Contractors who wash windows and facades keep asking us for something cheaper than a lift. I want a drone that sprays water fed up a hose from the pump in their van. We'd build about 1,000 a year and sell at around €9,000, so parts and assembly need to stay under €4,000. The pump gives 8 L/min at 80 bar, and everything that holds water has to stand 200 bar. The water inlet on the aircraft should be G1/4, like the rest of our fittings.

It has to reach the top of a 15 m wall, which means lifting 1.7 kg of filled hose, and stay up for 18 minutes. Keep it under 10 kg in the air, hose included. Hoses snag, so a 150 N pull where the hose joins mustn't break anything. It works in its own spray, so IP45 please, and crews will land it hard: allow three times its weight.

Opened up with the washing gear on and the propellers off, it must stand on the van's 900 x 800 mm bench, under a shelf at 450 mm. One person should be able to pack it down and change batteries by hand, without tools.

# The design

## What the water and the hose do to the aircraft

At 80 bar the jet leaves at √(2 × 8,000,000 / 1,000) = 126 m/s. With 8 L/min that is 0.133 kg/s × 126 = 17 N of recoil. I budget 7.1 kg for the aircraft with its washing kit. The hose adds 1.7 kg, so I size the lift for 9 kg, or 88 N. Holding against the recoil then takes a lean of about 11°.

The hose decides the layout. With 44 N a motor, the most pitching moment available while hovering is 88 N × 0.291 m = 26 N m. The nozzle tip is 395 mm ahead of centre, and a 150 N snag there would make 59 N m and turn the aircraft over. So the hose hangs from a swivel at the centre, and a rigid lance carries the water forward.

## Four large rotors on a small bench

Six rotors would tolerate a failed motor better. In a hexagon on a 900 x 800 mm bench, though, the motors stand at most 415 mm apart, which leaves 365 mm propellers. Four 532 mm propellers sweep 0.89 m² against 0.63 m², so six need about 19% more hover power. They also add two arms, motors and drives to the price. I take four.

The motors stand 582 mm apart lengthwise. The nearest propeller circles, front to rear, clear each other by about 50 mm. The front motors are 732 mm apart and the rear ones 630 mm, because the lance passes between the front propellers at nearly their own height. It clears their tips by just over 90 mm.

Each rotor lifts 22 N in hover. The ideal power is 142 W, so about 218 W at the shaft at 65% efficiency. At 3,300 rpm that is 0.63 N m against the motor's rated 0.7. At 44 N it is 1.26 N m against a 1.3 peak. That also takes some 617 W at the shaft, which with losses is more than the drive's 15 A limit passes from a sagging battery (690 W). The last few newtons need a fresh battery and must be shown on a thrust stand.

The motors are direct-drive outrunners hung under the arm tips. Their open bells drain through six 11 mm holes, and the pods above stay free for antennas. Two 6 x 15 x 5 mm sealed bearings carry each shaft.

## Arms that fold but don't rattle

A front arm sees 44 N × 0.30 m = 13 N m at its fold. If the hinge carried this alone, 0.1 mm of play across its 8.4 mm tongue would become 3.6 mm at the rotor. So the 5 mm pin only guides the fold. A hand-turned sleeve slides over both halves, screws onto the outer one and wedges on a 1.5° cone that both share. A sprung ball drops into flutes in the sleeve to stop it creeping back. Disc springs add friction, so that a loose arm stays where it is left.

The arms are stock carbon tube, 20 x 18 mm. Where the tube leaves its socket, 11.2 N m over a 270 mm³ section modulus gives 41 MPa, which is low for carbon. The fold axes are rolled 15° and 20°, so that the front arms tuck in under the rear ones.

## A body that can be moulded

A carbon-plate chassis with hand-laid covers would be light, but its labour repeats on every aircraft. At 1,000 a year and €4,000, moulds pay. Both shells and the inner frame are PA6-GF30.

The arms meet in two identical yokes milled from 6061, because their bored seats carry concentrated load that nylon would creep under. Where the rear brace joins its ribs, the frame sees 88 N × 0.22 m = 19 N m. The two ribs, about 3 mm thick, are only 17 mm high there; with the 3 mm deck under them they see about 28 MPa, against some 100 for damp PA6-GF30. Heat, creep and the post holes have still to be reckoned in. The brace, laser-cut, ties the ribs to the top of the rear yoke.

## Power that can be pulled out wet

Two 274 Wh packs slide in from the tail on rails sloping 15°. One bar, turned 90° by hand, holds both. Sealing the whole battery bay would need a large door and gasket that crews open many times a day. I let the bay get wet and drain aft, and seal the board room above it with a moulded lip round the frame and a boot over the contacts.

Hover takes about 1.16 kW, boards included, at roughly 50% overall efficiency. With 80% of 548 Wh usable, that is over 22 minutes. Six rotors would leave about 19.

Each pack has a 30 A fuse and each arm a 15 A one. The arm wires run inside the tubes and pass beside the hinge pin in braid, held by a grommet at each end so that the slack stays between them. The roof sensors share two looms, long enough to plug in with the roof held clear.

## Lance and hose mount

The pressure tube is 316 stainless, 10 mm outside and 7 mm inside. At 200 bar its bore sees 20 × (25 + 12.25) / (25 − 12.25) = 58 MPa. A 16 mm carbon tube supports it. Elbow and lance hang from a 3 mm aluminium plate on four screws into the belly.

A 150 N snag bends the plate most at its narrow part, 36 mm from the hose: 5.4 N m over 42 mm³ is 129 MPa, about half of yield. A 2 mm steel cable catches the hose if its coupling lets go. It runs down beside the lance's nipple, and its eye hangs in a round snap hook on the swivel, which opens by hand.

## Legs for hard landings

At three times 9 kg, each leg takes 132 N. The legs splay to skids 332 mm apart. An aluminium bar inside the belly ties the two legs together, so the thin shell doesn't have to. Each leg has a tapered plug and a threaded collar, and comes off by hand.

## Assembly and service

The frame is built up first with contacts, latch post, yokes and arm stubs, then the belly is screwed on. Arms follow, with their wiring threaded through before the pods close. Boards, roof, legs, batteries and propellers come next, and the pressure-tested washing kit goes on last. The second lance fitting is welded after the support tube is on, since the tube can't pass over it.

## Check against the brief

- **Cost under €4,000:** not costed; every piece, the moulds' share and the assembly hours must be priced before moulds are ordered. Moulded bodies, stock tubes, one yoke for both ends and one motor, sleeve and saddle for all arms serve it.
- **Bench, 900 x 800 x 450 mm:** met, at about 802 x 721 x 409 mm with lance and pads.
- **Under 10 kg:** to be weighed with the hoops and breakaway it still needs; without them it is 8.8 kg by budget. Adding up the pieces points nearer 7.5 kg than 7.1, which makes 9.2 kg with the hose. That still passes, but exceeds the 9 kg I sized for, so weigh the first one.
- **15 m of hose:** to be tested with hoops and breakaway on.
- **18 minutes:** to be tested; 22 by calculation at 9 kg, but about 19 if hoops and breakaway bring it close to 10 kg, with the motors then hovering at their full rated torque and the front ones, which carry the hoops, above it. That overload calls for a stronger motor or lighter hoops before release. Check the motors' heat over a whole flight.
- **8 L/min at 80 bar:** just missed, by calculation; the 1.2 mm nozzle is rated for it, but friction in 15 m of hose and the height take about 8 bar. To pass 8 L/min at the 72 left, the nozzle must be slightly wider, and then be tested.
- **200 bar:** to be tested on each washing kit and hose. The hose is rated at exactly 200 and the couplings at 250; the nozzle's maker must still state its rating.
- **G1/4 inlet:** met; the elbow's lower port is tapped G1/4, 11.5 mm deep.
- **150 N snag:** not met in flight; the mount is to be tested. The plate holds a straight-down pull by calculation. A sideways one at the ferrule's end, 109 mm lower, puts 16 N m on plate, lance and inserts, which isn't worked out yet. Besides, spare lift is 88 N at best and 78 N at 10 kg, so a real snag pulls the aircraft down. Below the swivel and its cable, on a tail of hose that lies down at landing but can't reach a propeller, it needs a self-closing breakaway coupling for 200 bar that parts well below 78 N. It must be pressure-balanced, since 80 bar on the hose's 6 mm bore alone pushes with 226 N, and be tested at that pressure.
- **Three-times landing:** to be tested, also with all 265 N on one skid; first work out the bending of the socket's foot under that.
- **IP45:** not met yet. The foam behind the cooling slots is the weak point. As it lets air through, it won't stop a jet, so the slots need a drained baffle before the test.
- **Packing and batteries by hand:** met for arms, legs, batteries and hose, with folding blades, sleeves, collars, latch and snap hook. Without the hook, the safety cable would keep the hose on the aircraft. The lance stays on; taking it or the propellers off needs a hex key. Fold the rear arms first: the skids reach only 92 mm behind the hose.

Two dangers remain. The propellers have no guards and reach 162 mm further forward than the nozzle, so distance from the wall depends on the sensors and the pilot. The front ones need hoops beyond their tips that come off by hand; with the breakaway they must weigh less than the first aircraft leaves of the 10 kg, 0.8 kg by estimate. Their mount on the pods, and the bump it must stand, are still to be worked out. And with four rotors, losing one motor means losing the aircraft. A fall from 15 m lasts under 2 s, too short to trust a parachute, so barriers keep everyone clear, the pilot too. The controller holds the aircraft to 2 m/s and cuts the power to all motors within 0.2 s of one failing. In that time three rotors at 44 N can add at most 132 N / 7.1 kg × 0.2 s = 3.7 m/s, which carries it about 11 m. The propellers have no brakes and coast on: by estimate 0.0011 kg m² × 489 rad/s / 1.26 N m = 0.4 s for their thrust to fall to a quarter, which can add 8 m. The jet pushes until the crew's foot valve shuts, and over the whole fall adds 17 N / 7.1 kg × (1.95 s)² / 2 = 4.6 m. Thrown level, the aircraft so lands within about 24 m. The handbook sets the barriers 30 m from the spot below it, which leaves 6 m for a rising throw, wind and flying pieces. I have yet to ask the buyer whether crews can close off that much ground; if not, four rotors won't do. The cut-off, and that it never trips without cause, must be proved on a tethered aircraft before a trial at a wall.

## Bare blades and a hose that won't let go

The model that follows has no hoops or breakaway yet. Both hold up its release, and even a trial at a wall.

design.py (build123d, millimetres) builds the pieces and their assembly, and ends with product, the parts list, where each made piece names the folder of its shop programs. Its other words: bodies: what moves as one, the first standing still; joins: how the copies of a body hold; joints: a tree, each at 0 in the pose drawn; stops: copies that meet at the end of a range; followers: pushed along until they touch; cables: drawn only; order: each copy with the way it comes from, and how far; show: about six seconds of the product at work; yearly: how many are made in a year; spec: the ratings, loads, sizes and flows of such a product; drives: what moves each axis; tools: tool points with their payload; balances: it walks, flies, swims or balances; harnesses: wires and cables with their ends, holds and runs, cut to length. Part 1 of 3:

FILE: design.py
"""Hose-fed facade washing quadcopter. X forward, Y left, Z up."""
import functools
from math import asin, atan2, cos, degrees, hypot, radians, sin, tan

from build123d import *


def sind(angle):
    return sin(radians(angle))


def cosd(angle):
    return cos(radians(angle))


def tand(angle):
    return tan(radians(angle))


# ---- Stance
HOVER = 380
ROTOR_X = 291
ROTOR_Y = {"front": 366, "rear": 315}
POD_Z = {"front": 221, "rear": 227}
SWEEP, DROOP = 29, 9

# ---- Body
WALL, EDGE_R = 2, 8
SEAM, HALF_WIDTH, NOSE, TAIL, TAIL_CORNER = 272, 57, 147, -168, 141
UPPER_LEAN = {"side": 2, "nose": 5, "tail": 12, "corner": 13}
LOWER_LEAN = {"side": 1.5, "nose": 10, "tail": 23, "corner": 2}
ROOF_Z, ROOF_RISE, ROOF_HALF, SHOULDER, CROWN = 355, 16, 31, 40, 378
BELLY_Z, BELLY_RISE = 200, 12
FAIRING = {"front": (40, 28, 97), "rear": (45, 21, 77)}  # start, radius there, mouth
FAIRING_R, FAIRING_HOLE = 17, 28.8
STUB_SEAL = (29.3, 25.7, 6.5)  # outside, bore, length
CHEEK_PANEL, PANEL_DEPTH = [(42, 303), (112, 300), (118, 306), (114, 360), (92, 358), (42, 343)], 0.5
FLANK_PANEL, ROOF_PANEL, DOME_RING = (50, 18), (44, 25), (39, 1.2)
ROOF_SEAMS, GROOVE = [(-146, 298), (-130, 298), (42, 338)], (0.8, 0.4)  # station and foot of each cover line; width, depth
VENT_X, VENT_Z, VENT_PITCH, VENTS, VENT = 129, 305, 9, 7, (12, 7)
BAY_WINDOWS = [[(-112, 226), (-48, 232), (-52, 244), (-116, 249)], [(-108, 195), (-42, 210), (-46, 226), (-111, 219)]]
RAIL_PITCH, RAIL_SPANS, MOUTH_TOP = 22, ((-135, -34), (18, 38)), 250
SENSOR_FACE, RADAR_FACE = (42, 12), (50, 44)
DOWN_FACE, DOWN_RANGER, COMPASS = (88, 12), 25, (20, 14, 5)  # the down camera's lenses and ranger stand wide of the washing kit
DOME_D, DOME_H, DOME_X = 32, 27, 111
CAMERA_D, BEACON_D, BUTTON_D = 18, 10, 12
SEAL_T, SEAL_H, SEAL_SQUEEZE = 1.5, 4, 0.3
BAY_SEAL_UNDER, BAY_SEAL_OVER, BAY_SEAL_LAP, BAY_SEAL_SQUEEZE = 1.2, 1, 3, 0.4
FILTER = (15, 66, 3)

# ---- Frame and battery bay
BAY_Z, BAY_RISE = 280, 15
FRAME_T, FRAME_HALF, RIB_Y, DECK, BULKHEAD, TROUGH_Z = 3, 50, 39, 9, 52, 241
FRAME_TAIL, TROUGH_X = -155, 72
RIB_T, RIB_H, GUSSET_Y = 4.2, 26, (7, 21)  # ribs, gussets and the rear brace carry the lift from yoke to yoke
BRACE_X, BRACE_T = -72, 2.5
POST_D, WELL_D, FRONT_WELL_D, INSERT_D, INSERT_L = 8.5, 6.6, 11, 4, 6
POWER_Z, FLIGHT_STANDOFF, MODULE_STANDOFF, PCB = 307, 25, 15, 1.6
POWER_POSTS = [(x, y) for x in (-34, 8) for y in (27, -27)]
FLIGHT_POSTS = [(58, 27), (58, -27)]
SHELL_POSTS = [(x, y, z) for x, z in ((-20, 318), (58, 335)) for y in (RIB_Y, -RIB_Y)]
TROUGH_SCREWS = [(TROUGH_X, 20), (TROUGH_X, -20)]
PACK_L, PACK_H, PACK_W, PACK_WALL, PACK_R = 194, 73, 46.5, 1.8, 4
PACK_U, PACK_Y, PACK_LEVEL = -55, 28.25, -29.5
PACK_PORT, PACK_SOCKET, LATCH_R, LATCH_DEPTH = (36, 9), 4, 19, 3
PACK_KEY, PACK_KEY_Y, KEY_NOTCH = (1.6, 3), 22.5, 4  # ribs on the inner face: they pass the latch post's notches, but not the bay's outer wall
PACK_LOOP, LOOP_T = (20, 46, 10), 2.4  # pull loop: reach, height, width
SWELL, CELL_PAD, CELL_PAD_X = 3, (16, 56, 4), 78  # room for the cells to swell, and the foam that steadies them in it
PLUG_BLADE, PLUG_BLADE_X, SIGNAL_PITCH = (7, 1.2, 8), 7.5, 2.2
GUIDE_PINS, GUIDE_PIN_L = [(-14.5, 4), (14.5, 3)], 11  # place and diameter: unequal, and they enter before the blades
PACK_PAD, PACK_PAD_U = (40, 16, 3), -70
GUIDE_H, GUIDE_RAMP, GRIP_X, GRIP_PITCH, GRIPS = 9, 10, -57, 6, 6
LATCH_W, LATCH_T, LATCH_SHOULDER, LATCH_POST = 8, 4.3, 5, (16, 8)
LATCH_H, LATCH_GAP, LATCH_PLUNGER_Y, LATCH_DIMPLE, RECESS_DRAFT = 12.5, 14, 12.5, 2.4, 0.6
LATCH_TURN, STOP_D, STOP_L, STOP_PROUD, STOP_Y, STOP_GROOVE = 90, 2, 8, 2, 2, 2.5
STOP_SEAT = STOP_D - 0.02
CONTACT_SCREW_Y, FEED_Y, BOOT_T, BOOT_H = 14, 5, 1.2, 9.5

# ---- Yokes
YOKE_TOP, YOKE_BOTTOM, YOKE_EAR, YOKE_BACK, YOKE_REACH, YOKE_HALF = 11, -21, 6, -6, 43, 14
YOKE_POCKET_X, YOKE_POCKET_Y, YOKE_CORNER = 17, 12, 7
YOKE_OUTER, YOKE_EARS = (26, 14), (-1.5, 40)
SPIGOT_D, SPIGOT_START, SPIGOT_END, STUB_BORE, STUB_SCREW = 22, 22, 47, 14, 34

# ---- Arm folds: Z along the arm, the pin along X, folding toward +Y
FOLD_AT = {"front": 120, "rear": 100}
FOLD_ROLL = {"front": -15, "rear": 20}  # the front arms fold in under the rear ones
FOLD, PIN_D, PIN_L, PIN_Y, KNUCKLE_R, CUTTER_R = 100, 5, 20, 6, 5.5, 3.2
FORK_W, FORK_DEPTH, TONGUE_W, TONGUE_RELIEF = 10.5, 6.6, 8.4, 8.4
WIRE_WAY, WIRE_WAY_Y, WIRE_MOUTH, STUB_FLOOR = 9, -5, 10, -19
BUSH_D, BUSH_BORE, BUSH_FLANGE = 7, PIN_D + 0.03, 0.5
FOLD_SPRING = (10, 5.2, 0.5)  # DIN 2093 A10, 0.75 free and 0.55 fitted: 340 N give 0.7 N m against the 0.4 of an arm's weight
NECK_D, LOCK_THREAD, LOCK_PITCH, LOCK_SPAN = 26, 25, 1.5, (22.5, 33)
TAPER_R, TAPER = 13.2, 1.5  # one cone over stub and root, so that the sleeve wedges on both
ROOT_SHOULDER, ROOT_END, ROOT_D, ROOT_FLOOR = 20, 47, 23, 12
SLEEVE_D, SLEEVE_START, SLEEVE_END, SLEEVE_TRAVEL, KNURL_END = 32, -16.5, 32, 33, 4
PLUNGER_D, PLUNGER_L, PLUNGER_BALL, PLUNGER_STROKE, DETENT = 4, 11, 3, 0.9, 0.5  # ball plungers of sleeves and latch, and the depth they drop
PLUNGER_DRILLED, PLUNGER_REAMED = (PLUNGER_D - 0.2, PLUNGER_L), (PLUNGER_D, PLUNGER_L - 0.55)
PLUNGER_Z, PLUNGER_SUNK, FLUTES, FLUTE_D, FLUTE_END = -12, 0.25, 12, 4, -9
DOWEL_D, ROOT_DOWEL_Z, ROOT_DOWEL_L = 3, 16.5, 8  # dowels set the roll of the bonded tubes
TUBE_D, TUBE_BORE, GLUE_GAP = 20, 18, 0.2
GROMMET_BORE, GROMMET_L = 5, 6

# ---- Pods and motors: the origin is where arm and shaft meet, +X outward
POD_R, POD_TOP, POD_BELT, POD_RIM = 35, 11, 5.4, -13.5
POD_TUBE, POD_MOUTH, POD_SOCKET_R = 42, 80, 12.5
POD_SCREW_R, POD_SEAT, CROSS_SCREW_AT = 29, -8.5, 60
EAR_AT, EAR_Y, EAR_D, EAR_TOP, EAR_UNDER = (49, 73), 14.5, 8, 5.5, -7  # ears that bolt the saddle to the pod
MAST_X, MAST_D, MAST_H, MAST_ROOT = 23, 14, 51, 16.4
ANTENNA_D, ANTENNA_L = 4.4, 30
TOWER_X, TOWER_D, TOWER_TOP, CAP_D, CAP_H = 19, 29, 33, 33, 25
LAMP_Z, LAMP_D, LAMP_SEAT = -1, 8, 34
BASE_TOP, BASE_UNDER, BASE_END, BEARING_TOP, BEARING_END = -12, -16.5, -33, -15, -31
BEARING, BEARING_SEAT = (6, 15, 5), 15.03  # 696, set in retaining compound
PRELOAD = 0.06  # the inner spacer is so much shorter than the outer, which takes up the play of both bearings
SNAP_RING, SNAP_GROOVE = (15.7, 13.1, 1), 1.1  # lugless ring for a 15 bore
POD_RING, POD_RING_GAP = (66, 1), 0.8  # O-ring under the pod's rim
STATOR_D, STATOR_BORE, STATOR_TOP, STATOR_END, SLOTS, POLES = 60, 20, -22, -32, 24, 28
RING_D, RING_BORE, RING_TOP, RING_END = 67, 64.2, -17.5, -37.5
BELL_HUB, BELL_END, SHAFT_SEAT, DRAIN_D, DRAIN_R, DRAINS = -34, -39.5, 8, 11, 22, 6
LEAD_HOLE, LEAD_D, DRIVE_R, DRIVE_SCREWS = (0, 25), 10, 31.5, [(-26, 6), (26, -6)]
LEAD_PITCH, LEAD_WIRE = 2.9, 2.3
PAD_T, PAD_FREE = 1, 1.2  # thermal pads, fitted and free

# ---- Propellers
HUB_T, HUB_D, HUB_W, HUB_SCREW_Y, PIVOT_X, PIVOT_D, STRAP_T = 6, 28, 18, 9, 20, 5, 1.5
STRAP_HOLE = PIVOT_D + 0.05  # close, so that the strap takes its half of the blades' pull
BLADE_T, BLADE_NECK = 4, 18
BLADE_ROWS = [  # from the pivot: station, leading edge, trailing edge, pitch angle, edge land, camber
    (24, 9, -9, 0, 4, 0), (36, 12, -13, 8, 2.8, 1.2), (52, 16, -21, 16, 1.6, 2.4), (72, 18, -26, 19, 1.1, 2.8),
    (105, 17, -26, 17, 1, 2.5), (150, 15, -22, 13, 1, 1.9), (195, 11, -18, 11, 1, 1.3), (228, 6, -15, 9, 1, 0.8), (246, -1, -11, 9, 1, 0.4)]

# ---- Legs: Z up the strut, from where it crosses the belly's plane
LEG_X, LEG_Y, SPLAY, LEG_L = 12, 68, 26, 223.5
SOCKET_MOUTH, SOCKET_THREAD, SOCKET_FOOT = -48, 26, (44, 3.5)
LEG_SCREWS = [(x, y) for x in (13, -13) for y in (24, 40)]
LEG_BAR = (36, 92, 6)
PLUG_TOP, PLUG_FLANGE, PLUG_END, KEY_W, KEY_END, LEG_DOWEL = -14, 5, -83, 3, -24, 14
SKID_D, SKID_BORE, SKID_L, TEE_L, TEE_FLOOR, TEE_MOUTH = 14, 12, 292, 44, 16, 42
FOOT_D, FOOT_L = 20, 24

# ---- Washing kit
LANCE_Z, PLATE_Z, PLATE_T = 180, 193, 3
KIT_MOUNTS, KIT_Y = {"short": (48, 11.5), "long": (100, 22.5)}, 19  # station, spacer length
CLAMP_X, CLAMP, CLAMP_SCREW_Y, CLAMP_LUGS, CLAMP_SLIT, PINCH_Z = (68, 152), (18, 34), 12.5, 12, 2, -14.5
SUPPORT_D, SUPPORT_BORE, SUPPORT_SPAN = 16, 14, (46, 266)
PIPE_D, PIPE_BORE, PIPE_END = 10, 7, 345
G14, G14_PITCH, G14_DRILL, G14_L, SEAL_RING = 13.157, 1.337, 11.8, 12, 2  # ISO 228 G1/4
ELBOW_X, ELBOW_W, ELBOW_H, PORT_DEPTH, ELBOW_SCREWS = (-10, 24), 20, 35, 14, [(-5, 5), (-5, -5)]
NIPPLE_D, NIPPLE_FLATS, NIPPLE_L, NIPPLE_FLOOR = 18, 16, 14, 5
HOSE_D, HOSE_CORE, HOSE_BORE = 16, 10.5, 6  # chafe sleeve

# ---- Boards
POWER_BOARD, FLIGHT_BOARD, CONTACT_BOARD = (-48, 27, 32), (48, 124, 33), (-20, 32.5, 44)  # from, to, half width
SINK_X, SINK, SINK_H, SINK_SCREW_Y, FAN_PITCH, FAN_H = 95, 30, 12, 12.5, 24, 7
PROCESSOR = (26, 16, 2)
IMU_X, DAMPERS = 70, [(x, y) for x in (5, -5) for y in (14, -14)]

# ---- Places
AIR = Pos(0, 0, HOVER)
FLIP = Rot(180, 0, 0)
BAY = Pos(0, 0, BAY_Z) * Rot(0, -BAY_RISE, 0)
BELLY = Pos(0, 0, BELLY_Z) * Rot(0, -BELLY_RISE, 0)
ROOF = Pos(0, 0, ROOF_Z) * Rot(0, -ROOF_RISE, 0)
ENDS, SIDES = ("front", "rear"), (1, -1)
SPAN = {end: ROTOR_Y[end] / cosd(SWEEP) for end in ENDS}
YOKE = {end: Rot(0, 0, turn) * Pos(ROTOR_X - SPAN[end] * sind(SWEEP), 0, POD_Z[end] + SPAN[end] * tand(DROOP)) for end, turn in zip(ENDS, (0, 180))}
SEAT_Z = {end: YOKE[end].position.Z + YOKE_BOTTOM for end in ENDS}
BRACE_Z = YOKE["rear"].position.Z + YOKE_TOP
BRACE_POSTS = [(BRACE_X, side * RIB_Y, BRACE_Z) for side in SIDES]
FLIGHT_Z = YOKE["front"].position.Z + YOKE_TOP + FLIGHT_STANDOFF
TUBE_L = {end: SPAN[end] / cosd(DROOP) - POD_TUBE - FOLD_AT[end] - ROOT_FLOOR for end in ENDS}
STRUT_L, SUPPORT_L = LEG_L + SOCKET_MOUTH - PLUG_FLANGE - TEE_FLOOR, SUPPORT_SPAN[1] - SUPPORT_SPAN[0]
POD_SOCKET = Rot(0, DROOP - 90, 0)
POD_SEAM, POD_SHOULDER = Rot(0, DROOP, 0), Pos((POD_SOCKET * Pos(TUBE_D / 2, 0, POD_TUBE)).position) * Rot(0, -91, 0)
CROSS_SCREW = Pos((POD_SEAM * Pos(-CROSS_SCREW_AT, 0, -POD_SOCKET_R - 2.5)).position) * FLIP
POD_EARS = [Pos((POD_SEAM * Pos(-station, side * EAR_Y, 0)).position) for station in EAR_AT for side in SIDES]
LAMP = Pos(LAMP_SEAT, 0, LAMP_Z) * Rot(0, 90, 0)
SOCKET_PLATE = Rot(-SPLAY, 0, 0) * Pos(0, -LEG_Y, 0)
TEE_STRUT = Rot(0, -degrees(asin(sind(BELLY_RISE) * cosd(SPLAY))), 0)
POST_U = PACK_U - PACK_L / 2 + LATCH_DEPTH
LATCH = BAY * Pos(POST_U, 0, PACK_LEVEL) * Rot(0, -90, 0)
CONTACT = BAY * Pos(BULKHEAD, 0, PACK_LEVEL) * Rot(0, -90, 0)
POST_TOP = Pos(-139, 0, SEAT_Z["rear"])
POST_FOOT = BELLY * Pos(-117, 0, 0) * FLIP


def heading(side):
    """An arm's direction in plan, in its yoke."""
    return Rot(0, 0, side * (90 - SWEEP))


def arm_axis(side):
    return heading(side) * Rot(0, 90 + DROOP, 0)


def fold_place(end, side):
    return arm_axis(side) * Pos(0, 0, FOLD_AT[end]) * Rot(0, 0, FOLD_ROLL[end] if side > 0 else 180 - FOLD_ROLL[end])


def tube_place(end, side):
    return arm_axis(side) * Pos(0, 0, FOLD_AT[end] + ROOT_FLOOR)


def stub_screw(side):
    return heading(side) * Pos(STUB_SCREW, 0, YOKE_TOP)


def yoke_holes(end, spot, z):
    return [Pos((YOKE[end] * Pos(spot[0], side * spot[1], z)).position) for side in SIDES]


def on_wall(turn, reach, lean, across, z):
    """A place on a leaning wall of the upper shell: Z out of it, X level."""
    return Rot(0, 0, turn) * Pos(reach - (z - SEAM) * tand(lean), across, z) * Rot(0, 90 - lean, 0) * Rot(0, 0, 90)


SENSORS = [
    on_wall(0, NOSE, UPPER_LEAN["nose"], 0, 356), on_wall(180, -TAIL, UPPER_LEAN["tail"], 0, 288),
    *[on_wall(90 * side, HALF_WIDTH, UPPER_LEAN["side"], -14 * side, 324) * Rot(0, 0, -side * ROOF_RISE) for side in SIDES],
    ROOF * Pos(56, 0, 0) * Rot(0, 0, 90), BELLY * Pos(119, 0, 0) * FLIP * Rot(0, 0, 90)]
CAMERA = on_wall(0, NOSE, UPPER_LEAN["nose"], 0, 332)
RADAR = ROOF * Pos(16, 0, 0)
DOME, BUTTON = Pos(DOME_X, 0, CROWN), Pos(DOME_X, -28, CROWN)
BEACONS = [Pos(DOME_X, 28, CROWN), BELLY * Pos(102, 34, 0) * FLIP]
COMPASS_SEAT = on_wall(0, NOSE, -LOWER_LEAN["nose"], 0, 252) * Pos(0, 0, -WALL)  # low in the nose, 80 from the battery current and the fan
FILTERS = [on_wall(90 * side, HALF_WIDTH, UPPER_LEAN["side"], -126 * side, 332) * Rot(0, 0, -side * UPPER_LEAN["nose"]) for side in SIDES]
ROOF_WELLS = [Pos(spot) for spot in SHELL_POSTS] + yoke_holes("rear", YOKE_OUTER, YOKE_TOP + BRACE_T)
WELL_SIZES = [FRONT_WELL_D if place.position.X > 0 else WELL_D for place in ROOF_WELLS]
BELLY_WELLS = [place * FLIP for place in yoke_holes("front", YOKE_EARS, YOKE_BOTTOM - FRAME_T)]
KIT_PADS = {kind: [Pos(x, side * KIT_Y, PLATE_Z + PLATE_T + length) for side in SIDES] for kind, (x, length) in KIT_MOUNTS.items()}
FLIGHT_HOLES = FLIGHT_POSTS + [tuple(place.position)[:2] for place in yoke_holes("front", YOKE_OUTER, 0)]
POD_SCREWS = [(POD_SCREW_R * cosd(a), POD_SCREW_R * sind(a)) for a in (45, 135, 225, 315)]
DRAIN_HOLES = [(DRAIN_R * cosd(360 * k / DRAINS), DRAIN_R * sind(360 * k / DRAINS)) for k in range(DRAINS)]
CUT, KEEP = Mode.SUBTRACT, Mode.INTERSECT
HERE = Location()
ALONG_X, ALONG_Y, SIDE_VIEW = Rot(0, 90, 0), Rot(-90, 0, 0), Location(Plane.XZ)


# ---- Features, each added to the piece that is being built
def outline(points, radius=0):
    """A sketch of a closed outline, with rounded corners if asked."""
    area = sum(a[0] * b[1] - b[0] * a[1] for a, b in zip(points, [*points[1:], points[0]]))
    with BuildSketch() as sketch:
        Polygon(*(points if area > 0 else points[::-1]), align=None)
        if radius:
            fillet(sketch.vertices(), radius)
    return sketch.sketch


def oblong(length, width, radius=0, x=0, y=0):
    return outline([(x + i * length / 2, y + j * width / 2) for i, j in ((-1, -1), (1, -1), (1, 1), (-1, 1))], radius)


def disc(d):
    with BuildSketch() as sketch:
        Circle(d / 2)
    return sketch.sketch


def slot(length, width):
    with BuildSketch() as sketch:
        SlotOverall(length, width)
    return sketch.sketch


def raise_sketch(sketch, z0, z1, at=HERE, mode=Mode.ADD, taper=0):
    """Extrudes a sketch from z0 to z1 of a place."""
    return extrude(at * Pos(0, 0, z0) * sketch, abs(z1 - z0), dir=Plane(at).z_dir * (1 if z1 > z0 else -1), taper=taper, mode=mode)


def revolve_profile(profile, at=HERE, mode=Mode.ADD):
    """Revolves (radius, z) corners about Z; a third number rounds that corner."""
    with BuildSketch() as sketch:
        add(outline([corner[:2] for corner in profile]))
        for r, z, radius in (corner for corner in profile if len(corner) == 3):
            fillet(sketch.vertices().sort_by_distance((r, z, 0))[0], radius)
    return revolve(at * SIDE_VIEW * sketch.sketch, Axis(at.position, Plane(at).z_dir), mode=mode)


def round_boss(d, z0, z1, at=HERE, mode=Mode.ADD, draft=0):
    """Diameter d at z0, narrowing toward z1 by the draft."""
    return revolve_profile([(0, z0), (d / 2, z0), (d / 2 - abs(z1 - z0) * tand(draft), z1), (0, z1)], at, mode)


def bore(d, z0, z1, at=HERE, draft=0):
    return round_boss(d, z0, z1, at, CUT, draft)


def drilled(d, depth, at):
    """A hole down from a place, ending in the drill's point."""
    revolve_profile([(0, 0), (d / 2, 0), (d / 2, -depth), (0, -depth - 0.3 * d)], at, CUT)


def tapped(at, depth=7, d=3, core=2.5, lead=2):
    drilled(core, depth + lead, at)
    bore(d, 0, -depth, at)


def turned_piece(profile):
    with BuildPart() as piece:
        revolve_profile(profile)
    return piece.part


def ring_profile(outside, inside, z0, z1):
    return [(inside / 2, z0), (outside / 2, z0), (outside / 2, z1), (inside / 2, z1)]


# ---- Body shells
def facets(upper):
    """The planes of a shell's outside, with their normals outward."""
    lean, up = (UPPER_LEAN, 1) if upper else (LOWER_LEAN, -1)
    walls = [Plane(on_wall(turn, reach, up * lean[name], 0, SEAM)) for turn, reach, name in
             ((0, NOSE, "nose"), (180, -TAIL, "tail"), (90, HALF_WIDTH, "side"), (-90, HALF_WIDTH, "side"), (135, TAIL_CORNER, "corner"), (-135, TAIL_CORNER, "corner"))]
    if not upper:
        return [*walls, Plane(BELLY * FLIP), Plane.XY.offset(SEAM + 30)]
    shoulders = [Plane(ROOF * Pos(0, side * ROOF_HALF, 0) * Rot(-side * SHOULDER, 0, 0)) for side in SIDES]
    return [*walls, *shoulders, Plane(ROOF), Plane.XY.offset(CROWN), Plane(Pos(0, 0, SEAM - 30) * FLIP)]


@functools.cache
def plain_hull(upper, inset):
    """One shell's body, so far inside the skin; it runs on past the seam."""
    with BuildPart() as body:
        with Locations((0, 0, SEAM)):
            Box(500, 300, 400)
        for plane in facets(upper):
            split(bisect_by=plane.offset(-EDGE_R), keep=Keep.BOTTOM)
        offset(amount=EDGE_R - inset, kind=Kind.ARC)
    return body.part


@functools.cache
def hull(upper, inset):
    """The same with its four arm fairings."""
    with BuildPart() as body:
        add(plain_hull(upper, inset))
        for end, place in fairing_places():
            start, radius, mouth = FAIRING[end]
            revolve_profile([(0, start), (radius - inset, start), (FAIRING_R - inset, mouth - inset, max(2.6 - inset, 0.5)), (0, mouth - inset)], place * Rot(0, 0, 0 if upper else 180))
    return body.part


def fairing_places():
    return [(end, Pos(0, 0, SEAM - YOKE[end].position.Z) * YOKE[end] * heading(side) * ALONG_X) for end in ENDS for side in SIDES]


def arm_holes(mode):
    for end, place in fairing_places():
        round_boss(FAIRING_HOLE, FAIRING[end][2] - 5, FAIRING[end][2], place, mode)


def screw_well(place, mode, floor=2.5, depth=70, d=WELL_D):
    """The way down to a screw that holds a shell on a seat."""
    revolve_profile([(0, 0), (1.7, 0), (1.7, floor), (d / 2, floor), (d / 2 + depth * tand(1), depth), (0, depth)], place, mode)


def window(face, place, along, mode, inside=4, outside=4):
    """An opening for a sensor's face, cut the way its steel draws."""
    normal, level = Plane(place).z_dir, Plane(place).x_dir
    way = Vector(along) * (1 if normal.dot(Vector(along)) > 0 else -1)
    square = Location(Plane(place.position - normal * WALL / 2, level - way * level.dot(way), way))
    raise_sketch(face, -inside, outside, square, mode)


def roof_openings(mode):
    for place, d in zip(ROOF_WELLS, WELL_SIZES):
        screw_well(place, mode, d=d)
    window(oblong(RADAR_FACE[0] - 0.8, RADAR_FACE[1] + 0.6, 4), RADAR, (0, 0, 1), mode, 10, 10)
    window(slot(SENSOR_FACE[0] + 0.8, SENSOR_FACE[1] + 0.8), SENSORS[4], (0, 0, 1), mode)
    for d, place in ((DOME_D, DOME), (BUTTON_D, BUTTON), (BEACON_D, BEACONS[0])):
        round_boss(d + 0.4, -WALL, 2, place, mode)


def flank_openings(side, mode, reach=6):
    """Side sensor window, its panel, cheek panel and air slots."""
    window(slot(SENSOR_FACE[0] + 0.6, SENSOR_FACE[1] + 0.6), SENSORS[2 if side > 0 else 3], (0, 1, 0), mode, 3, reach)
    for k in range(VENTS):
        x, z = VENT_X - k * VENT_PITCH * tand(UPPER_LEAN["nose"]), VENT_Z + k * VENT_PITCH
        raise_sketch(oblong(*VENT, 1.5, x, z), -side * (HALF_WIDTH - 7), -side * (HALF_WIDTH + reach), SIDE_VIEW, mode)
    sensor = SENSORS[2].position
    for panel in (outline(CHEEK_PANEL, 3), Pos(sensor.X, sensor.Z) * Rot(0, 0, ROOF_RISE) * oblong(*FLANK_PANEL, 4)):
        add(sunk_panel(panel, side, reach), mode=mode)


def sunk_panel(sketch, side, reach):
    with BuildPart() as panel:
        raise_sketch(sketch, 0, -side * (HALF_WIDTH + reach), SIDE_VIEW)
        split(bisect_by=Plane(on_wall(90 * side, HALF_WIDTH - PANEL_DEPTH, UPPER_LEAN["side"], 0, SEAM)))
    return panel.part


def end_openings(end, mode, reach=5):
    window(slot(SENSOR_FACE[0] + 0.8, SENSOR_FACE[1] + 0.8), SENSORS[ENDS.index(end)], (1, 0, 0), mode, 4, reach)
    if end == "front":
        round_boss(CAMERA_D + 0.8, -5, reach, Pos(CAMERA.position) * ALONG_X, mode)


def well_bosses(upper):
    with BuildPart() as bosses:
        for place, d in zip(ROOF_WELLS, WELL_SIZES) if upper else [(place, WELL_D) for place in BELLY_WELLS]:
            round_boss(d + 3, 0, 70, place, draft=-1)
        add(hull(upper, WALL / 2), mode=KEEP)
    return bosses.part


def roof_seams():
    with BuildPart() as grooves:
        for x, foot in ROOF_SEAMS:
            raise_sketch(oblong(GROOVE[0], 2 * HALF_WIDTH, 0, x), foot, CROWN, taper=-0.6)
        add(plain_hull(True, GROOVE[1]), mode=CUT)
    return grooves.part


def make_upper_shell():
    with BuildPart() as shell:
        add(hull(True, 0))
        add(hull(True, WALL), mode=CUT)
        arm_holes(CUT)
        split(bisect_by=Plane.XY.offset(SEAM))
        add(well_bosses(True))
        round_boss(DOME_RING[0], 0, DOME_RING[1], DOME, draft=30)
        add(roof_seams(), mode=CUT)
        raise_sketch(oblong(*ROOF_PANEL, 3), -PANEL_DEPTH, 1, SENSORS[4], CUT, -20)
        roof_openings(CUT)
        for side in SIDES:
            flank_openings(side, CUT)
        for end in ENDS:
            end_openings(end, CUT)
    return shell.part


def bay_mouth(mode, reach=-190):
    """The opening through which both packs slide"""
    width = 2 * PACK_Y + PACK_W + 1
    raise_sketch(oblong(50, width, PACK_R + 2, PACK_H / 2 - PACK_LEVEL - 22), reach, PACK_U - PACK_L / 2 + 9, BAY * ALONG_X, mode)
    raise_sketch(oblong(66, width, PACK_R + 2, 33 - MOUTH_TOP), reach, -134, ALONG_X, mode)


def bay_windows(side, mode, reach=4):
    for corners in BAY_WINDOWS:
        raise_sketch(outline(corners, 3), -side * (HALF_WIDTH - 7), -side * (HALF_WIDTH + reach), SIDE_VIEW, mode)


def leg_screw_places():
    return [BELLY * Pos(LEG_X + x, side * y, 0) for side in SIDES for x, y in LEG_SCREWS]


def belly_openings(mode):
    for place in BELLY_WELLS:
        screw_well(place, mode)
    window(slot(DOWN_FACE[0] + 0.8, DOWN_FACE[1] + 0.8), SENSORS[5], (0, 0, 1), mode)
    for d, place in [(BEACON_D + 0.8, BEACONS[1]), (3.8, POST_FOOT), *[(4.8, place * FLIP) for place in leg_screw_places()]]:
        round_boss(d, -3, 3, Pos((place * Pos(0, 0, -WALL / 2)).position), mode)
    for place in KIT_PADS["short"] + KIT_PADS["long"]:
        round_boss(INSERT_D, -1, INSERT_L + 1, place, mode)


def pack_guides(spans):
    """Kerbs between the packs, and a wedge on each outer wall; their ramps bring a pack's nose within 0.2 of its plug."""
    (_, rear_end), (start, end) = spans
    inner, outer = PACK_Y - PACK_W / 2, PACK_Y + PACK_W / 2
    plans = [(170, [(-106, 2.2), (rear_end, 2.2), (rear_end, inner - 0.1), (GUIDE_RAMP - 106, inner - 0.1), (-106, inner - 1)]),
             (200, [(start, 2.2), (end, 2.2), (end, inner + 0.1), (start + GUIDE_RAMP / 2, inner + 0.1), (start, inner - 1)]),
             (200, [(start - GUIDE_RAMP, outer + 2.6), (start, outer - 0.15), (start + 3, outer - 0.15), (start + 3, HALF_WIDTH), (start - GUIDE_RAMP, HALF_WIDTH)])]
    for root, plan in plans:
        for side in SIDES:
            raise_sketch(outline([(x, side * y) for x, y in plan]), root, root + 48, taper=0.6)


def belly_ribs():
    """Battery rails and guides, the wall that shuts the bay off from the nose, and the bosses under the frame"""
    floor = PACK_LEVEL - PACK_H / 2
    spans = [[(BAY * Pos(u, 0, floor)).position.X for u in span] for span in RAIL_SPANS]
    with BuildPart() as ribs:
        for y in (side * PACK_Y + k * RAIL_PITCH / 2 for side in SIDES for k in SIDES):
            for x0, x1 in spans:
                raise_sketch(oblong(x1 - x0, 2.6, 0, (x0 + x1) / 2, y), 170, 232, taper=0.6)
        split(bisect_by=Plane(BAY).offset(floor + (RAIL_PITCH / 2 - 1.3) * tand(1)), keep=Keep.BOTTOM)  # up to the packs' drafted undersides
        pack_guides(spans)
        split(bisect_by=Plane(BAY).offset(floor + GUIDE_H), keep=Keep.BOTTOM)
        raise_sketch(oblong(1.5, 2 * HALF_WIDTH, 0, TROUGH_X), TROUGH_Z - BAY_SEAL_UNDER + SEAL_SQUEEZE, 205, taper=-0.6)
        for x, y in TROUGH_SCREWS:
            round_boss(POST_D - 1, TROUGH_Z, 205, Pos(x, y), draft=-1)
        add(hull(False, WALL / 2), mode=KEEP)
    return ribs.part


def make_lower_shell():
    with BuildPart() as shell:
        add(hull(False, 0))
        add(hull(False, WALL), mode=CUT)
        arm_holes(CUT)
        split(bisect_by=Plane.XY.offset(SEAM), keep=Keep.BOTTOM)
        add(well_bosses(False))
        add(belly_ribs())
        for place in KIT_PADS["short"] + KIT_PADS["long"]:
            revolve_profile([(0, 0), (4.1, 0), (4.3, 3.7), (4.1, INSERT_L + 3), (0, INSERT_L + 3)], place)
        for x, y in TROUGH_SCREWS:
            revolve_profile([(0, 0), (INSERT_D / 2, 0), (INSERT_D / 2, -INSERT_L), (1.8, -23), (0, -23)], Pos(x, y, TROUGH_Z), CUT)
        belly_openings(CUT)
        bay_mouth(CUT)
        for side in SIDES:
            bay_windows(side, CUT)
    return shell.part


def stub_seal_place(end, side):
    return YOKE[end] * arm_axis(side) * Pos(0, 0, (FAIRING[end][2] - WALL / 2) / cosd(DROOP) - STUB_SEAL[2] / 2)


def seal_lip(upper, toward):
    """What lies on one shell of the band inside the seam, from one stub's seal to the next; z = 0 at the seam."""
    with BuildPart() as band:
        add(hull(upper, WALL - SEAL_SQUEEZE))
        add(hull(upper, WALL - SEAL_SQUEEZE + SEAL_T), mode=CUT)
        raise_sketch(oblong(400, 300), SEAM, SEAM + (SEAL_H if upper else -SEAL_H), mode=KEEP)
        for place in (stub_seal_place(end, side) for end in ENDS for side in SIDES):
            bore(2 * FAIRING_R, SEAL_SQUEEZE, 10, place)
    return Pos(0, 0, -SEAM) * band.solids().sort_by(Axis((0, 0, 0), toward))[-1]


def make_seal(toward):
    """Bonded to the lower shell, it presses on the upper one."""
    with BuildPart() as seal:
        for upper in (True, False):
            add(seal_lip(upper, toward))
    return seal.part


def make_side_seal():
    """Both lips are alike, so that it is turned over for the other side."""
    with BuildPart() as seal:
        add(seal_lip(True, (0, 1, 0)))
        mirror(about=Plane.XY)
    return seal.part


def make_nose_seal():
    return make_seal((1, 0, 0))


def make_tail_seal():
    return make_seal((-1, 0, 0))


def make_stub_seal():
    return make_tube(*STUB_SEAL)


def make_vent_filter():
    with BuildPart() as foam:
        raise_sketch(oblong(*FILTER[:2], 2), 0, FILTER[2])
    return foam.part


# ---- Frame
def bay_point(u=None, w=None, z=None):
    """(x, z) of the point with two of: station along the bay, height in the bay, height in the aircraft."""
    if u is None:
        u = (z - BAY_Z - w * cosd(BAY_RISE)) / sind(BAY_RISE)
    if w is None:
        w = (z - BAY_Z - u * sind(BAY_RISE)) / cosd(BAY_RISE)
    point = (BAY * Pos(u, 0, w)).position
    return point.X, point.Z


def frame_line(t):
    """The frame's plate from the side, t above its underside: rear seat, deck, bulkhead, trough, front seat."""
    rear, front = (SEAT_Z[end] - FRAME_T + t for end in ("rear", "front"))
    return [(FRAME_TAIL, rear), bay_point(w=DECK + t, z=rear), bay_point(BULKHEAD + t, DECK + t), bay_point(BULKHEAD + t, z=TROUGH_Z + t),
            (79 - t, TROUGH_Z + t), (81 - t, front), (121, front)]


def frame_posts():
    return [*[(x, y, POWER_Z) for x, y in POWER_POSTS], *[(x, y, FLIGHT_Z) for x, y in FLIGHT_POSTS], *SHELL_POSTS, *BRACE_POSTS]


def post_cores(mode):
    for x, y, top in frame_posts():
        round_boss(4.6, top - INSERT_L - 2, 236, Pos(x, y), mode, draft=-0.7)


def seat_gussets():
    top = SEAT_Z["front"] - 1
    with BuildPart() as gussets:
        for y in (side * y for y in GUSSET_Y for side in SIDES):
            raise_sketch(oblong(60, 2.8, 0, 100, y), top, TROUGH_Z, taper=0.6)
        raise_sketch(outline([(78, TROUGH_Z + 1), (82, TROUGH_Z + 1), (119, top - 4), (119.5, top), (80, top)]), -60, 60, SIDE_VIEW, KEEP)
    return gussets.part


def seat_corners(end, inset=0):
    """Cuts a seat back to its yoke, clear of the stubs."""
    for side in SIDES:
        raise_sketch(oblong(40, 60, 0, YOKE_REACH + 20 - inset), -30, -10, YOKE[end] * heading(side), CUT)


def make_frame(as_moulded=False):
    under, over = frame_line(0), frame_line(FRAME_T)
    crest = DECK + FRAME_T + RIB_H
    rib_top = [bay_point(-108, DECK + 2), bay_point(-75, crest - 9), bay_point(-60, crest - 9), bay_point(-35, crest), bay_point(BULKHEAD + 18, crest), (81, 276), (81, over[-1][1] - 1)]
    with BuildPart() as frame:
        for side in SIDES:
            raise_sketch(oblong(300, RIB_T, 0, 0, side * RIB_Y), TROUGH_Z, 332, taper=0.6)
        raise_sketch(outline([(rib_top[0][0], 230), *rib_top, (81, 230)]), -60, 60, SIDE_VIEW, KEEP)
        for x, y, top in frame_posts():
            round_boss(POST_D, top, 238, Pos(x, y), draft=-0.7)
        for side, (x, y) in zip(SIDES, FLIGHT_POSTS):
            raise_sketch(oblong(4.6, 12, 0, x, (y + side * RIB_Y) / 2), TROUGH_Z, FLIGHT_Z - 2, taper=0.6)
        raise_sketch(outline([*frame_line(FRAME_T / 2), (121, 220), (FRAME_TAIL, 220)]), -60, 60, SIDE_VIEW, CUT)
        raise_sketch(outline(under + over[::-1]), -FRAME_HALF, FRAME_HALF, SIDE_VIEW)
        add(seat_gussets())
        for end in ENDS:
            seat_corners(end)
            for place in yoke_holes(end, YOKE_OUTER, YOKE_BOTTOM) + yoke_holes(end, YOKE_EARS, YOKE_BOTTOM):
                bore(3.4, -FRAME_T, 0, place)
        post_cores(CUT)
        for spot in frame_posts():
            revolve_profile([(0, 0), (INSERT_D / 2, 0), (INSERT_D / 2, -INSERT_L), (1.7, -INSERT_L), (1.7, -INSERT_L - 3), (0, -INSERT_L - 3)], Pos(spot), CUT)
        for x, y in TROUGH_SCREWS:
            bore(3.4, TROUGH_Z, TROUGH_Z + FRAME_T, Pos(x, y))
        revolve_profile([(0, 0), (3.4, 0), (1.7, -1.7), (1.7, -FRAME_T), (0, -FRAME_T)], POST_TOP, CUT)
        raise_sketch(oblong(7.2, 2 * FEED_Y + 10, 2.5, 43.4), 299.5, 310, mode=CUT, taper=-15)  # the wires' way out of the contact boot
        for side in [] if as_moulded else SIDES:
            bore(3.4, -FRAME_T - 1, 1, CONTACT * Pos(0, side * CONTACT_SCREW_Y))
    return frame.part


def bay_roof(inset, under, front):
    """The frame's plate over the bay, so far inside its edge and from so far under it."""
    with BuildPart() as plate:
        raise_sketch(outline(frame_line(-under) + frame_line(FRAME_T)[::-1]), inset - FRAME_HALF, FRAME_HALF - inset, SIDE_VIEW)
        raise_sketch(oblong(800, 200), FRAME_TAIL + inset, front, ALONG_X, KEEP)
        seat_corners("rear", inset)
    return plate.part


def bay_seal_half(upper):
    """The lip round the frame, as far as it presses on one shell."""
    under, over = ([(TAIL, line[0][1]), *line[1:4], (TROUGH_X + 6, line[3][1])] for line in (frame_line(-BAY_SEAL_UNDER), frame_line(BAY_SEAL_OVER)))
    with BuildPart() as lip:
        add(plain_hull(upper, WALL - BAY_SEAL_SQUEEZE))
        split(bisect_by=Plane.XY.offset(SEAM), keep=Keep.TOP if upper else Keep.BOTTOM)
        raise_sketch(outline(under + over[::-1]), -60, 60, SIDE_VIEW, KEEP)
    return lip.part


def make_bay_seal():
    """Parts the open battery bay from the dry room above it; at the tail a skirt reaches down over the fairings' throats."""
    with BuildPart() as seal:
        add(plain_hull(False, WALL - BAY_SEAL_SQUEEZE))
        add(plain_hull(False, WALL + SEAL_T), mode=CUT)
        raise_sketch(oblong(96, 120, 0, TAIL), MOUTH_TOP + 1.5, SEAT_Z["rear"] - FRAME_T, mode=KEEP)
        for upper in (False, True):
            add(bay_seal_half(upper))
        add(bay_roof(0, 0, 100), mode=CUT)
        add(bay_roof(BAY_SEAL_LAP, 2, TROUGH_X - 6), mode=CUT)
        for x, y in TROUGH_SCREWS:
            bore(POST_D - 1.2, TROUGH_Z - 2, TROUGH_Z, Pos(x, y))
        for side in SIDES:  # it crosses the side seals
            raise_sketch(oblong(300, 6, 0, 0, side * (HALF_WIDTH - WALL - SEAL_T + 2 * SEAL_SQUEEZE + 3)), SEAM - SEAL_H, SEAM + SEAL_H, mode=CUT)
    return seal.part


def make_contact_boot():
    """Bonded to bulkhead and deck over the contact board. Each collar grips a plug, and the pack's socket when that is home."""
    foot, top, half = CONTACT_BOARD[0] - 0.5, DECK - PACK_LEVEL, CONTACT_BOARD[2] + 0.5
    with BuildPart() as boot:
        for grow, mode in ((BOOT_T, Mode.ADD), (0, CUT)):
            raise_sketch(oblong(80 + 2 * grow, 2 * (half + grow), 2 + grow, foot + 40), 0, BOOT_H - BOOT_T + grow, mode=mode)
        split(bisect_by=Plane.YZ.offset(top), keep=Keep.BOTTOM)
        for side in SIDES:
            for grow, mode in ((BOOT_T - 0.2, Mode.ADD), (-0.2, CUT)):
                raise_sketch(port_outline(grow), PCB + 1.5, BOOT_H, Pos(0, side * PACK_Y), mode)
    return boot.part


def make_rear_brace():
    """Props the top of the rear yoke against the frame's ribs."""
    half = [(-149, 28), (-120, RIB_Y + 5), (BRACE_X + 5, RIB_Y + 5), (BRACE_X + 5, RIB_Y - 5), (-112, 28), (-134, 10)]
    with BuildPart() as brace:
        with BuildSketch():
            add(outline(both_sides(half), 3))
            with Locations(*[post[:2] for post in BRACE_POSTS], *[tuple(place.position)[:2] for place in yoke_holes("rear", YOKE_OUTER, 0)]):
                Circle(1.7, mode=CUT)
            with Locations(*[tuple((YOKE["rear"] * stub_screw(side)).position)[:2] for side in SIDES]):
                Circle(2.25, mode=CUT)
        extrude(amount=BRACE_T)
    return brace.part


def yoke_corners():
    """Half of the yoke's plan: the raised V, then the foot with its ear."""
    outer, inner = (tuple((heading(1) * Pos(YOKE_REACH, y)).position)[:2] for y in (-YOKE_HALF, YOKE_HALF))
    back = (YOKE_BACK, inner[1] - (inner[0] - YOKE_BACK) / tand(SWEEP))
    return [outer, inner, back], [outer, inner, (YOKE_BACK, inner[1])]


def both_sides(half):
    return [*half, *[(x, -y) for x, y in half[::-1]]]


def make_yoke():
    vee, foot = map(both_sides, yoke_corners())
    with BuildPart() as yoke:
        raise_sketch(outline(foot), YOKE_BOTTOM, YOKE_BOTTOM + YOKE_EAR)
        raise_sketch(outline(vee), YOKE_BOTTOM, YOKE_TOP)
        raise_sketch(oblong(60, 2 * YOKE_POCKET_Y, YOKE_CORNER, YOKE_POCKET_X - 30), YOKE_BOTTOM + YOKE_EAR, YOKE_TOP, mode=CUT)
        for side in SIDES:
            bore(SPIGOT_D, SPIGOT_START, 60, arm_axis(side))
            bore(STUB_BORE, 6, SPIGOT_START, arm_axis(side))
            bore(4.5, -12, 0, stub_screw(side))
            tapped(Pos(YOKE_OUTER[0], side * YOKE_OUTER[1], YOKE_TOP))
            tapped(Pos(YOKE_OUTER[0], side * YOKE_OUTER[1], YOKE_BOTTOM) * FLIP)
            bore(3, YOKE_BOTTOM, YOKE_BOTTOM + YOKE_EAR, Pos(YOKE_EARS[0], side * YOKE_EARS[1]))
    return yoke.part


# ---- Batteries and latch
PACK_NOSE = Pos(PACK_L / 2, 0) * ALONG_X * Rot(0, 0, -90)  # X along the row of contacts, as on the plug
LATCH_SEAT = Pos(-PACK_L / 2 + LATCH_DEPTH, 0, -PACK_W / 2 + LATCH_R) * Rot(0, -90 - RECESS_DRAFT, 0) * Pos(-LATCH_R, 0, 0)
BALL_IN_PACK = LATCH_PLUNGER_Y - PACK_Y + PACK_W / 2
LATCH_STOPS = [(side * (LATCH_W + STOP_D) / 2, side * STOP_Y) for side in SIDES]
KEY_FLOOR = PACK_Y - PACK_W / 2 - PACK_KEY[1] - 0.4


def port_outline(grow=0):
    return oblong(PACK_PORT[0] + 2 * grow, PACK_PORT[1] + 2 * grow, 3 + grow)


def pack_port(mode):
    raise_sketch(port_outline(0.1), -4, 4, PACK_NOSE, mode)


@functools.cache
def pack_body(inner, inset):
    """Half a pack from its weld seam; the inner half has the latch's recess."""
    way = -1 if inner else 1
    with BuildPart() as body:
        raise_sketch(oblong(PACK_L - 2 * inset, PACK_H - 2 * inset), 0, way * (PACK_W / 2 - inset), taper=1)
        fillet([edge for edge in body.edges() if abs(edge.center().Z) > 1], PACK_R - inset)
        if inner:
            round_boss(2 * (LATCH_R + inset), -inset, 10, LATCH_SEAT, CUT)
    return body.part


def make_battery_inner_shell():
    with BuildPart() as shell:
        add(pack_body(True, 0))
        add(pack_body(True, PACK_WALL), mode=CUT)
        with BuildSketch():  # weld tongue
            RectangleRounded(PACK_L - PACK_WALL, PACK_H - PACK_WALL, PACK_R - PACK_WALL / 2)
            RectangleRounded(PACK_L - 2 * PACK_WALL + 0.02, PACK_H - 2 * PACK_WALL + 0.02, PACK_R - PACK_WALL, mode=CUT)
        extrude(amount=1.5)
        pack_port(CUT)
        for side in SIDES:
            raise_sketch(oblong(PACK_L - 10, PACK_KEY[0], 0, 0, side * PACK_KEY_Y), -PACK_W / 2, -PACK_W / 2 - PACK_KEY[1], taper=1)
        bore(FLUTE_D, BALL_IN_PACK + 2, -1, LATCH_SEAT * Pos(0, 0, FLUTE_D / 2 - DETENT) * ALONG_X, -0.3)  # the latch's ball drops in here
    return shell.part


def make_battery_outer_shell():
    with BuildPart() as shell:
        reach, height, width = PACK_LOOP
        for inset, mode, taper in ((0, Mode.ADD, 1), (LOOP_T, CUT, -1)):
            raise_sketch(oblong(2 * (reach - inset), height - 2 * inset, 9 - inset, -PACK_L / 2), 0, width, mode=mode, taper=taper)
        add(pack_body(False, 0))
        add(pack_body(False, PACK_WALL), mode=CUT)
        raise_sketch(oblong(PACK_L - PACK_WALL, PACK_H - PACK_WALL, PACK_R - PACK_WALL / 2), 0, 1.5, mode=CUT)
        pack_port(CUT)
        for k in range(GRIPS):  # grip grooves
            raise_sketch(oblong(3, 56, 1.2, GRIP_X + k * GRIP_PITCH), PACK_W / 2 - 0.5, PACK_W / 2, mode=CUT)
    return shell.part


def make_cell_stack():
    half = PACK_W / 2 - PACK_WALL
    with BuildPart() as cells:
        raise_sketch(oblong(PACK_L - 8.5, PACK_H - 5.5, 0, 1.5), -half, half - SWELL)
        fillet(cells.edges(), 3)
        raise_sketch(port_outline(2.5), -4, -PACK_WALL - 0.15, PACK_NOSE)
        raise_sketch(port_outline(), -4, PACK_SOCKET, PACK_NOSE)
        chamfer(cells.faces().sort_by(Axis.X)[-1].edges(), 0.8)
        mouth = PACK_NOSE * Pos(0, 0, PACK_SOCKET) * FLIP
        for side in SIDES:
            raise_sketch(oblong(PLUG_BLADE[0] + 0.8, PLUG_BLADE[1] + 0.6, 0, side * PLUG_BLADE_X), 0, PLUG_BLADE[2] + 1, mouth, CUT)
        for k in (-1, 0, 1):
            bore(1.5, 0, PLUG_BLADE[2], mouth * Pos(k * SIGNAL_PITCH, 0))
        for x, d in GUIDE_PINS:
            bore(d + 0.3, 0, GUIDE_PIN_L + 1, mouth * Pos(x, 0))
    return cells.part


def make_cell_pad():
    return flat_piece(oblong(*CELL_PAD[:2], 3), CELL_PAD[2])


def make_battery_pad():
    """Presses a pack onto its rails."""
    return flat_piece(oblong(*PACK_PAD[:2], 3), PACK_PAD[2])


def make_blade_plug():
    """Guide pins meet first, then the two blades, and last the clock, key and data pins, so that a pack goes in and out switched off."""
    height = BULKHEAD - PCB - (PACK_U + PACK_L / 2 + PACK_SOCKET)
    width, thick, length = PLUG_BLADE
    with BuildPart() as plug:
        raise_sketch(port_outline(), 0, height)
        face = Pos(0, 0, height)
        for side in SIDES:
            blade = oblong(width, thick, 0, side * PLUG_BLADE_X)
            raise_sketch(blade, 0, length - 1.2, face)
            raise_sketch(blade, length - 1.2, length, face, taper=20)
        for k in (-1, 0, 1):
            revolve_profile([(0, 0), (0.45, 0), (0.45, length - 2, 0.4), (0, length - 2)], face * Pos(k * SIGNAL_PITCH, 0))
        for x, d in GUIDE_PINS:
            revolve_profile([(0, 0), (d / 2, 0), (d / 2, length), (d / 2 - 1, GUIDE_PIN_L), (0, GUIDE_PIN_L)], face * Pos(x, 0))
    return plug.part


def latch_post_ends():
    return [LATCH.inverse() * place for place in (POST_TOP * Pos(0, 0, -FRAME_T), POST_FOOT * Pos(0, 0, -WALL))]


def make_latch_post():
    """In the latch's coordinates: X up the post, Z rearward."""
    top, foot = latch_post_ends()
    with BuildPart() as post:
        raise_sketch(oblong(140, LATCH_POST[1]), -LATCH_POST[0], 0)
        for place in (top, foot):
            split(bisect_by=Plane(place), keep=Keep.BOTTOM)
        for place in (top, foot, HERE):
            tapped(place, 9)
        for side, stop in zip(SIDES, LATCH_STOPS):
            drilled(STOP_SEAT, STOP_L - STOP_PROUD, Pos(*stop))
            drilled(LATCH_DIMPLE, 1, Pos(side * LATCH_PLUNGER_Y, 0))
            for flank in SIDES:
                raise_sketch(oblong(KEY_NOTCH, 6, 0, side * PACK_KEY_Y, flank * (KEY_FLOOR + 3)), -LATCH_POST[0], 0, mode=CUT)
    return post.part


def latch_outline():
    return oblong(LATCH_W, 2 * LATCH_R - 3, 3)


def stop_groove(stop):
    """The middle line of the groove in which a stop pin runs, from beside the bar to where the bar stands open."""
    radius, shut = hypot(*stop), degrees(atan2(stop[1], stop[0]))
    with BuildLine() as line:
        CenterArc((0, 0), radius, shut - 15, 15 - LATCH_TURN + degrees((STOP_GROOVE - STOP_D) / 2 / radius))
    return line.wire()


def make_latch():
    """Shut, its flanks lie on the post's two pins and a ball sits in each pack; open, the pins end their grooves and the balls sit in the post."""
    with BuildPart() as latch:
        raise_sketch(latch_outline(), 0, LATCH_H)
        raise_sketch(oblong(LATCH_W, LATCH_GAP), LATCH_T, LATCH_H, mode=CUT)
        bore(4.1, 0, LATCH_T)
        for side in SIDES:
            for d, depth in (PLUNGER_DRILLED, PLUNGER_REAMED):
                bore(d, 0, depth, Pos(0, side * LATCH_PLUNGER_Y))
        with BuildSketch():
            for stop in LATCH_STOPS:
                SlotArc(stop_groove(stop), STOP_GROOVE)
        extrude(amount=STOP_PROUD + 0.3, dir=UP, mode=CUT)
    return latch.part


# ---- Arms
def taper_r(z):
    return TAPER_R - z * tand(TAPER)


def fold_outline(way):
    """One side of the fold, seen along the pin, as (y, z): open stop, knuckle, folded stop. way: -1 stub, 1 root."""
    with BuildSketch() as sketch:
        add(outline([(-20, 0), (PIN_Y, 0), (20, way * (20 - PIN_Y) * tand(FOLD / 2)), (20, way * 120), (-20, way * 120)]))
        with Locations((PIN_Y, 0)):
            Circle(KNUCKLE_R)
        corners = [(PIN_Y - KNUCKLE_R, 0, 0), (PIN_Y + KNUCKLE_R * cosd(FOLD / 2), way * KNUCKLE_R * sind(FOLD / 2), 0)]
        fillet([sketch.vertices().sort_by_distance(corner)[0] for corner in corners], CUTTER_R)
    return sketch.sketch


def stub_profile(end):
    start, step = SPIGOT_START - FOLD_AT[end], SPIGOT_END - FOLD_AT[end]
    spigot, neck, seat, tip = SPIGOT_D / 2 - 0.02, NECK_D / 2, SLEEVE_START - 1, KNUCKLE_R + 0.5
    return [(0, start), (spigot - 0.6, start), (spigot, start + 0.6), (spigot, step), (neck, step), (neck, seat - 0.5), (taper_r(seat), seat), (taper_r(tip), tip), (0, tip)]

def stub_holes(end):
    """One tapped hole for use on the left, one for the right."""
    return [fold_place(end, side).inverse() * stub_screw(side) for side in SIDES]


STUB_PLUNGER = Pos(0, taper_r(PLUNGER_Z) - PLUNGER_SUNK, PLUNGER_Z) * ALONG_Y
ROOT_DOWEL = Pos(0, taper_r(ROOT_DOWEL_Z) - 0.2, ROOT_DOWEL_Z) * ALONG_Y


def wire_way(mouth, end):
    """The harness's hole through one half of a fold, countersunk where the wires bend over it."""
    way = 1 if end > mouth else -1
    r, rim, clear = WIRE_WAY / 2, WIRE_MOUTH / 2, mouth - 10 * way
    revolve_profile([(0, clear), (rim, clear), (rim, mouth), (r, mouth + way * (rim - r)), (r, end), (0, end)], Pos(0, WIRE_WAY_Y), CUT)


def make_stub(end):
    start = SPIGOT_START - FOLD_AT[end]
    with BuildPart() as stub:
        revolve_profile(stub_profile(end))
        raise_sketch(fold_outline(-1), -20, 20, Location(Plane.YZ), KEEP)
        raise_sketch(oblong(FORK_W, 40), -FORK_DEPTH, 10, mode=CUT)
        drilled(STUB_BORE, STUB_FLOOR - start, Pos(0, 0, start) * FLIP)
        wire_way(-FORK_DEPTH, -26)
        bore(PIN_D - 0.02, -20, 20, Pos(0, PIN_Y) * ALONG_X)
        drilled(PLUNGER_D, PLUNGER_L + 1, STUB_PLUNGER * Pos(0, 0, 1))
        for place in stub_holes(end):
            bore(4, -14, 0, place)
    return stub.part


def make_front_stub():
    return make_stub("front")


def make_rear_stub():
    return make_stub("rear")


ROOT_PROFILE = [(0, -KNUCKLE_R - 0.5), (taper_r(-KNUCKLE_R - 0.5), -KNUCKLE_R - 0.5),
                (taper_r(ROOT_SHOULDER - 0.4), ROOT_SHOULDER - 0.4), (LOCK_THREAD / 2, ROOT_SHOULDER),
                (ROOT_D / 2, ROOT_SHOULDER), (ROOT_D / 2, LOCK_SPAN[0]), (LOCK_THREAD / 2, LOCK_SPAN[0]), (LOCK_THREAD / 2, LOCK_SPAN[1]), (ROOT_D / 2, LOCK_SPAN[1] + 1),
                (ROOT_D / 2, ROOT_END - 0.5), (ROOT_D / 2 - 0.5, ROOT_END),
                (TUBE_D / 2 + 0.4, ROOT_END), (TUBE_D / 2 + 0.1, ROOT_END - 0.5), (TUBE_D / 2 + 0.1, ROOT_FLOOR), (0, ROOT_FLOOR)]


def make_arm_root():
    pin = Pos(0, PIN_Y) * ALONG_X
    with BuildPart() as root:
        revolve_profile(ROOT_PROFILE)
        raise_sketch(fold_outline(1), -20, 20, Location(Plane.YZ), KEEP)
        for side in SIDES:
            bore(2 * TONGUE_RELIEF, side * TONGUE_W / 2, side * 20, pin)
        wire_way(0, ROOT_FLOOR + 1)
        bore(DOWEL_D - 0.02, -5, 1, ROOT_DOWEL)
        bore(BUSH_D, -10, 10, pin)
    return root.part


BUSH_PROFILE = [(BUSH_BORE / 2, -4), (BUSH_D / 2 - 0.3, -4), (BUSH_D / 2 + 0.012, -3.5), (BUSH_D / 2 + 0.012, 0), (5, 0), (5, BUSH_FLANGE), (BUSH_BORE / 2, BUSH_FLANGE)]


def make_hinge_bush():
    return turned_piece(BUSH_PROFILE)


def make_fold_spring():
    outside, inside, thick = FOLD_SPRING
    fitted = (FORK_W - TONGUE_W) / 2 - BUSH_FLANGE
    return turned_piece([(inside / 2, 0), (outside / 2, fitted - thick), (outside / 2, fitted), (inside / 2, thick)])


def make_plunger_case():
    """Oversize for an H7 hole. Its rolled lip keeps the ball in; the spring lies in its floor."""
    r, outside = PLUNGER_BALL / 2, PLUNGER_D / 2 + 0.01
    lip, floor = (r ** 2 - (r - PLUNGER_STROKE) ** 2) ** 0.5, -PLUNGER_BALL
    return turned_piece([(0, -PLUNGER_L), (outside - 0.3, -PLUNGER_L), (outside, 1 - PLUNGER_L), (outside, 0), (lip, 0), (r + 0.05, -0.35), (r + 0.05, floor), (0, floor)])


def make_plunger_ball():
    with BuildPart() as ball:
        Sphere(PLUNGER_BALL / 2)
    return ball.part


def grip_ribs(radius, z0, z1, count):
    for k in range(count):
        round_boss(2.4, z0, z1, Rot(0, 0, 360 * k / count) * Pos(radius - 0.4, 0) * Rot(0, 0, 180), draft=1)


SLEEVE_BORE = [(taper_r(SLEEVE_START) + 0.7, SLEEVE_START), *[(taper_r(z), z) for z in (SLEEVE_START + 1.2, ROOT_SHOULDER + 3)]]
SLEEVE_OUTSIDE = [(SLEEVE_D / 2 - 2, SLEEVE_END), (SLEEVE_D / 2 - 1, SLEEVE_END - 1), (SLEEVE_D / 2 - 1, KNURL_END + 2), (SLEEVE_D / 2, KNURL_END),
                  (SLEEVE_D / 2, SLEEVE_START + 0.5), (SLEEVE_D / 2 - 0.5, SLEEVE_START)]
FLUTE_R = taper_r(PLUNGER_Z) + DETENT - FLUTE_D / 2


def make_lock_sleeve():
    """Its thread on the arm's root drives it onto the taper of both halves of the fold; the stub's ball drops into its flutes, so that it can't creep back."""
    with BuildPart() as sleeve:
        revolve_profile([*SLEEVE_OUTSIDE, *SLEEVE_BORE, (LOCK_THREAD / 2, SLEEVE_BORE[-1][1]), (LOCK_THREAD / 2, SLEEVE_END)], Rot(0, 0, 180 / FLUTES))
        with BuildSketch(Plane.XY.offset(SLEEVE_START)):
            with PolarLocations(FLUTE_R, FLUTES):
                Circle(FLUTE_D / 2)
        extrude(amount=FLUTE_END - SLEEVE_START, mode=CUT)
    return sleeve.part


def make_tube(outside, inside, length):
    return turned_piece(ring_profile(outside, inside, 0, length))


def make_arm_tube(end):
    pod = Pos(0, 0, TUBE_L[end] + POD_TUBE) * Rot(0, -90 - DROOP, 0)
    with BuildPart() as tube:
        revolve_profile(ring_profile(TUBE_D, TUBE_BORE, 0, TUBE_L[end]))
        bore(2.55, 0, -9, pod * CROSS_SCREW)
        for side in SIDES:  # one dowel hole for use on the left, one for the right
            bore(DOWEL_D + 0.05, -5, 0, tube_place(end, side).inverse() * fold_place(end, side) * ROOT_DOWEL)
    return tube.part
